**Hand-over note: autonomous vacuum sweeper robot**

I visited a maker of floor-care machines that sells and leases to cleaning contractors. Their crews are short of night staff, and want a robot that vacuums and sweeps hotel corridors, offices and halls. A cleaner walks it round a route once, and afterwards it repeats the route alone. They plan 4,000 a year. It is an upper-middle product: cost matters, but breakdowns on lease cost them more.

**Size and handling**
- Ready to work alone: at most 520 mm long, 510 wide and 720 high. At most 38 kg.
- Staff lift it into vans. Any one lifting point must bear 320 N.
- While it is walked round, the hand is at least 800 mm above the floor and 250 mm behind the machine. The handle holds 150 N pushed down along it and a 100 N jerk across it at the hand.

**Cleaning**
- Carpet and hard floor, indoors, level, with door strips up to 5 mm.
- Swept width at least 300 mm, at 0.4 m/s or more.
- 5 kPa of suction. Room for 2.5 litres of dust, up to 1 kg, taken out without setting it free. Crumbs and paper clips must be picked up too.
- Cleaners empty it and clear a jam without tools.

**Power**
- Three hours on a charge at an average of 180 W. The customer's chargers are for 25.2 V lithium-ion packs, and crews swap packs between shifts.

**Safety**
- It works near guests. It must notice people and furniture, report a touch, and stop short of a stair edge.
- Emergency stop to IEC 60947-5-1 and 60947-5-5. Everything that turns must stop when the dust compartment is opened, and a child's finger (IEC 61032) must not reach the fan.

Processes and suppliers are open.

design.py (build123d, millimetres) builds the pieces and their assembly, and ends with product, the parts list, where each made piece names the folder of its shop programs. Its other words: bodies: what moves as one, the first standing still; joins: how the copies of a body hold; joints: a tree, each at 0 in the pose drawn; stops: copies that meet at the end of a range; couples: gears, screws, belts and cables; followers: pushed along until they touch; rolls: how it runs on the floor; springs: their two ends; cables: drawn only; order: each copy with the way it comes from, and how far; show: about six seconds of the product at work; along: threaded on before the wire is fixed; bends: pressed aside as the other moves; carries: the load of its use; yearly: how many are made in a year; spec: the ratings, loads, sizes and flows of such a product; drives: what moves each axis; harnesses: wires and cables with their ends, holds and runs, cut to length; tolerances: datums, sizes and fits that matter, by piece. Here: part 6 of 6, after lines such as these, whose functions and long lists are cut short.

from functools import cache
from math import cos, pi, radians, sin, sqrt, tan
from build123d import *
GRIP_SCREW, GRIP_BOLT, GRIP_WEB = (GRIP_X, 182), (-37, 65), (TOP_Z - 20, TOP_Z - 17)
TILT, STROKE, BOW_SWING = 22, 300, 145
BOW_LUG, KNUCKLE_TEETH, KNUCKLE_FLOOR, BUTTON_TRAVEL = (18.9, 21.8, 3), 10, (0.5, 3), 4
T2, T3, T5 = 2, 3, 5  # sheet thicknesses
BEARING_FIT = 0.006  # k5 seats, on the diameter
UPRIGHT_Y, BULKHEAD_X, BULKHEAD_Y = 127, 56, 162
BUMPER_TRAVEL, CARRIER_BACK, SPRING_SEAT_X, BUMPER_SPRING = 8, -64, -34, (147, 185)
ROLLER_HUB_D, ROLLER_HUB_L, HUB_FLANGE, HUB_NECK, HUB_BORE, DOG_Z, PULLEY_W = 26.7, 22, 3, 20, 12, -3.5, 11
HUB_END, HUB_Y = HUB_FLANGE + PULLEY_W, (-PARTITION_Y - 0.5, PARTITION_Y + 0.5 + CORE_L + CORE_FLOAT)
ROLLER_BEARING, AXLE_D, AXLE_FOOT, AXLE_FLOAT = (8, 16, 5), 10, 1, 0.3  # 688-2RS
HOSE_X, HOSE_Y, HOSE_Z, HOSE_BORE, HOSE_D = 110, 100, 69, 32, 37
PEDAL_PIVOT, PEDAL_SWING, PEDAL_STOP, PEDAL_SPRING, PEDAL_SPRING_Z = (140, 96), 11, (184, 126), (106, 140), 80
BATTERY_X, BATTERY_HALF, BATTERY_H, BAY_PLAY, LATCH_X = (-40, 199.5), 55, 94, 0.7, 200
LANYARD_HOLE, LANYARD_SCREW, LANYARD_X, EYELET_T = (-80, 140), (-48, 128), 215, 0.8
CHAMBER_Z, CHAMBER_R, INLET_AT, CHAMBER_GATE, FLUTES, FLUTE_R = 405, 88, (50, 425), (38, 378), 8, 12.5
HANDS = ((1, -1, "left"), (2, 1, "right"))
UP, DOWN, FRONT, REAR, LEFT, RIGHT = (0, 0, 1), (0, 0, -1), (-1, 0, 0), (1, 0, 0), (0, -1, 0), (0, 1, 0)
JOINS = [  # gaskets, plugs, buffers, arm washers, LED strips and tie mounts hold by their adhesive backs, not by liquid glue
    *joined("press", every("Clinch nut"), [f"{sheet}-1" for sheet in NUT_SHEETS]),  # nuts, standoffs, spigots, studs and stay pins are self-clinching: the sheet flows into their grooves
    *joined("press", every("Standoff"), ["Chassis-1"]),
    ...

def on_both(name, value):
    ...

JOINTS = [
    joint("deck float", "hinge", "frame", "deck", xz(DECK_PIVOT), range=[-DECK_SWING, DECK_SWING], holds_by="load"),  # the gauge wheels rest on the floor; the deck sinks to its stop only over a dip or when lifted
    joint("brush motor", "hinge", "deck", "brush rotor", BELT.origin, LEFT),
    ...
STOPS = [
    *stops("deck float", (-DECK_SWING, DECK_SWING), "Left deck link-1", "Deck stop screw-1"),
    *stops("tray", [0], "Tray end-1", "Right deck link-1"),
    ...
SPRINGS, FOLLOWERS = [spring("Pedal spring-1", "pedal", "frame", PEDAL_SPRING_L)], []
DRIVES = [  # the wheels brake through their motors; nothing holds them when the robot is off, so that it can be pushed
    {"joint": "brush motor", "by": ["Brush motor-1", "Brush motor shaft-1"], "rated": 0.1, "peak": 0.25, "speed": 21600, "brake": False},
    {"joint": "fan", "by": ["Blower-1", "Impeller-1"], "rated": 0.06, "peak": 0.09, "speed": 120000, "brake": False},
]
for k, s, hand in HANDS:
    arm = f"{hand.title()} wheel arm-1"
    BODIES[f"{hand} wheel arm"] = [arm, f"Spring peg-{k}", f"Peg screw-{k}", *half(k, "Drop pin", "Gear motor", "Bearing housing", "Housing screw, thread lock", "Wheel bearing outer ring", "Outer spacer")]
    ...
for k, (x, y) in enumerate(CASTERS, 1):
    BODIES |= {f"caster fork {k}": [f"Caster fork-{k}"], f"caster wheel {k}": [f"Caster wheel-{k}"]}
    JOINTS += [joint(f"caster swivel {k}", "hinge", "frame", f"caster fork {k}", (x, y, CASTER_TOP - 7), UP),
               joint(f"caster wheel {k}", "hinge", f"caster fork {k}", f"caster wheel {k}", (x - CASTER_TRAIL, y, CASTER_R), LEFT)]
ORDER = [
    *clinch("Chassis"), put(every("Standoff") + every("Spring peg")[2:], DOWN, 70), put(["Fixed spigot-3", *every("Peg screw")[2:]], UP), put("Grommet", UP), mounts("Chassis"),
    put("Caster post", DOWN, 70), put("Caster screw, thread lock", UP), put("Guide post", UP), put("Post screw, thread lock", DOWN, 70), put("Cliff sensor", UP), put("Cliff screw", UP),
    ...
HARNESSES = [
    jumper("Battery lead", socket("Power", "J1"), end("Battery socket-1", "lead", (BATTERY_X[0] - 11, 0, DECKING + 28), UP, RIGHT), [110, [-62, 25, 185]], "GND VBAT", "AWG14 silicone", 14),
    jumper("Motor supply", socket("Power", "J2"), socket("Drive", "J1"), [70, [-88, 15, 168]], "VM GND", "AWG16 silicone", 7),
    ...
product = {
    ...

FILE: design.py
    "joins": JOINS,
    "joints": JOINTS,
    "stops": STOPS,
    "springs": SPRINGS,
    "followers": FOLLOWERS,
    "drives": DRIVES,
    "couples": [{"follows": "roller", "drive": "brush motor", "between": ["Roller pulley-1", "Motor pulley-1"], "belt": "Belt-1"}],
    "bends": [["Hose-1", "Brush housing-1"], ["Switch lever-1", "Drop pin-1"], ["Switch lever-2", "Drop pin-2"],
              ["Pressed switch lever-1", "Bumper carrier-1"], ["Pressed switch lever-2", "Bumper carrier-1"], ["Pressed switch lever-3", "Tilt stop screw-1"]],
    "rolls": {"along": FRONT, "wheels": [["left wheel", "Tyre-1"], ["right wheel", "Tyre-2"], *([f"caster wheel {k}", f"Caster wheel-{k}"] for k in range(1, 5)),
                                         *([f"{hand} gauge wheel", f"Gauge wheel-{k}"] for k, _, hand in HANDS)]},
    "cables": [{"d": 1.5, "finish": "black nylon cord", "through": [["frame", [LATCH_X - T2, *LANYARD_HOLE], REAR],  # the battery door's lanyard
                                                                ["battery door", [LANYARD_X - 1, LANYARD_SCREW[0], LANYARD_SCREW[1] - 5], UP]]}],
    "tolerances": {"Roller hub": {"features": [{"at": [(ROLLER_BEARING[1] - BEARING_FIT) / 2, 0, z], "size": [BEARING_FIT - 0.018, BEARING_FIT]}  # 16 M7, for outer rings that turn
                                               for z in (ROLLER_BEARING[2] / 2 - ROLLER_HUB_L, HUB_END - ROLLER_BEARING[2] / 2)]}},
    "order": ORDER,
    "harnesses": HARNESSES,
    "carries": [{"on": ["Bag holder-1"], "newtons": 10}],
    "spec": {"grams": 32000, "size": [480, 455, 653], "volts": 25.2, "watts": 180, "run_hours": 3,
             "loads": [{"on": "Right grip-1", "newtons": 320, "way": UP, "at": [-35, 120, GRIP_WEB[0]]}, {"joint": "handle slide", "newtons": 150}, {"joint": "bow", "newton_metres": 16}],
             "flows": [{"of": "air", "bar": 0.05, "in": [HOSE_X, HOSE_Y, HOSE_Z - 3], "out": [BULKHEAD_X - 24, *INLET_AT], "bore": 25}]},  # and on through bag, prefilter, blower, fine filter and grille
    "show": [
        {"light": True, "seconds": 0.3},
        {"move": {"roll": 60, **{f"caster swivel {k}": 180 for k in range(1, 5)}}, "seconds": 0.4},
        {"move": {"roll": 900, "brush motor": 4320, "fan": 7200}, "seconds": 1.8, "steady": True},
        {"move": {"bumper": BUMPER_TRAVEL, "deck float": -4}, "seconds": 0.3},
        {"move": {"bumper": 0, "deck float": 0, "roll": 800}, "seconds": 0.5},
        {"move": on_both("bow button", BUTTON_TRAVEL), "seconds": 0.2},
        {"move": {"handle slide": STROKE, "bow": BOW_SWING / 2}, "seconds": 1.2},
        {"move": on_both("bow button", 0) | {"pedal": PEDAL_SWING}, "seconds": 0.2},
        {"move": {"handle tilt": TILT}, "seconds": 0.6},
        {"move": {"pedal": 0}, "seconds": 0.2},
        {"move": {"roll": 1200, "brush motor": 6480, "fan": 10800}, "seconds": 1.2, "steady": True},
    ],
}
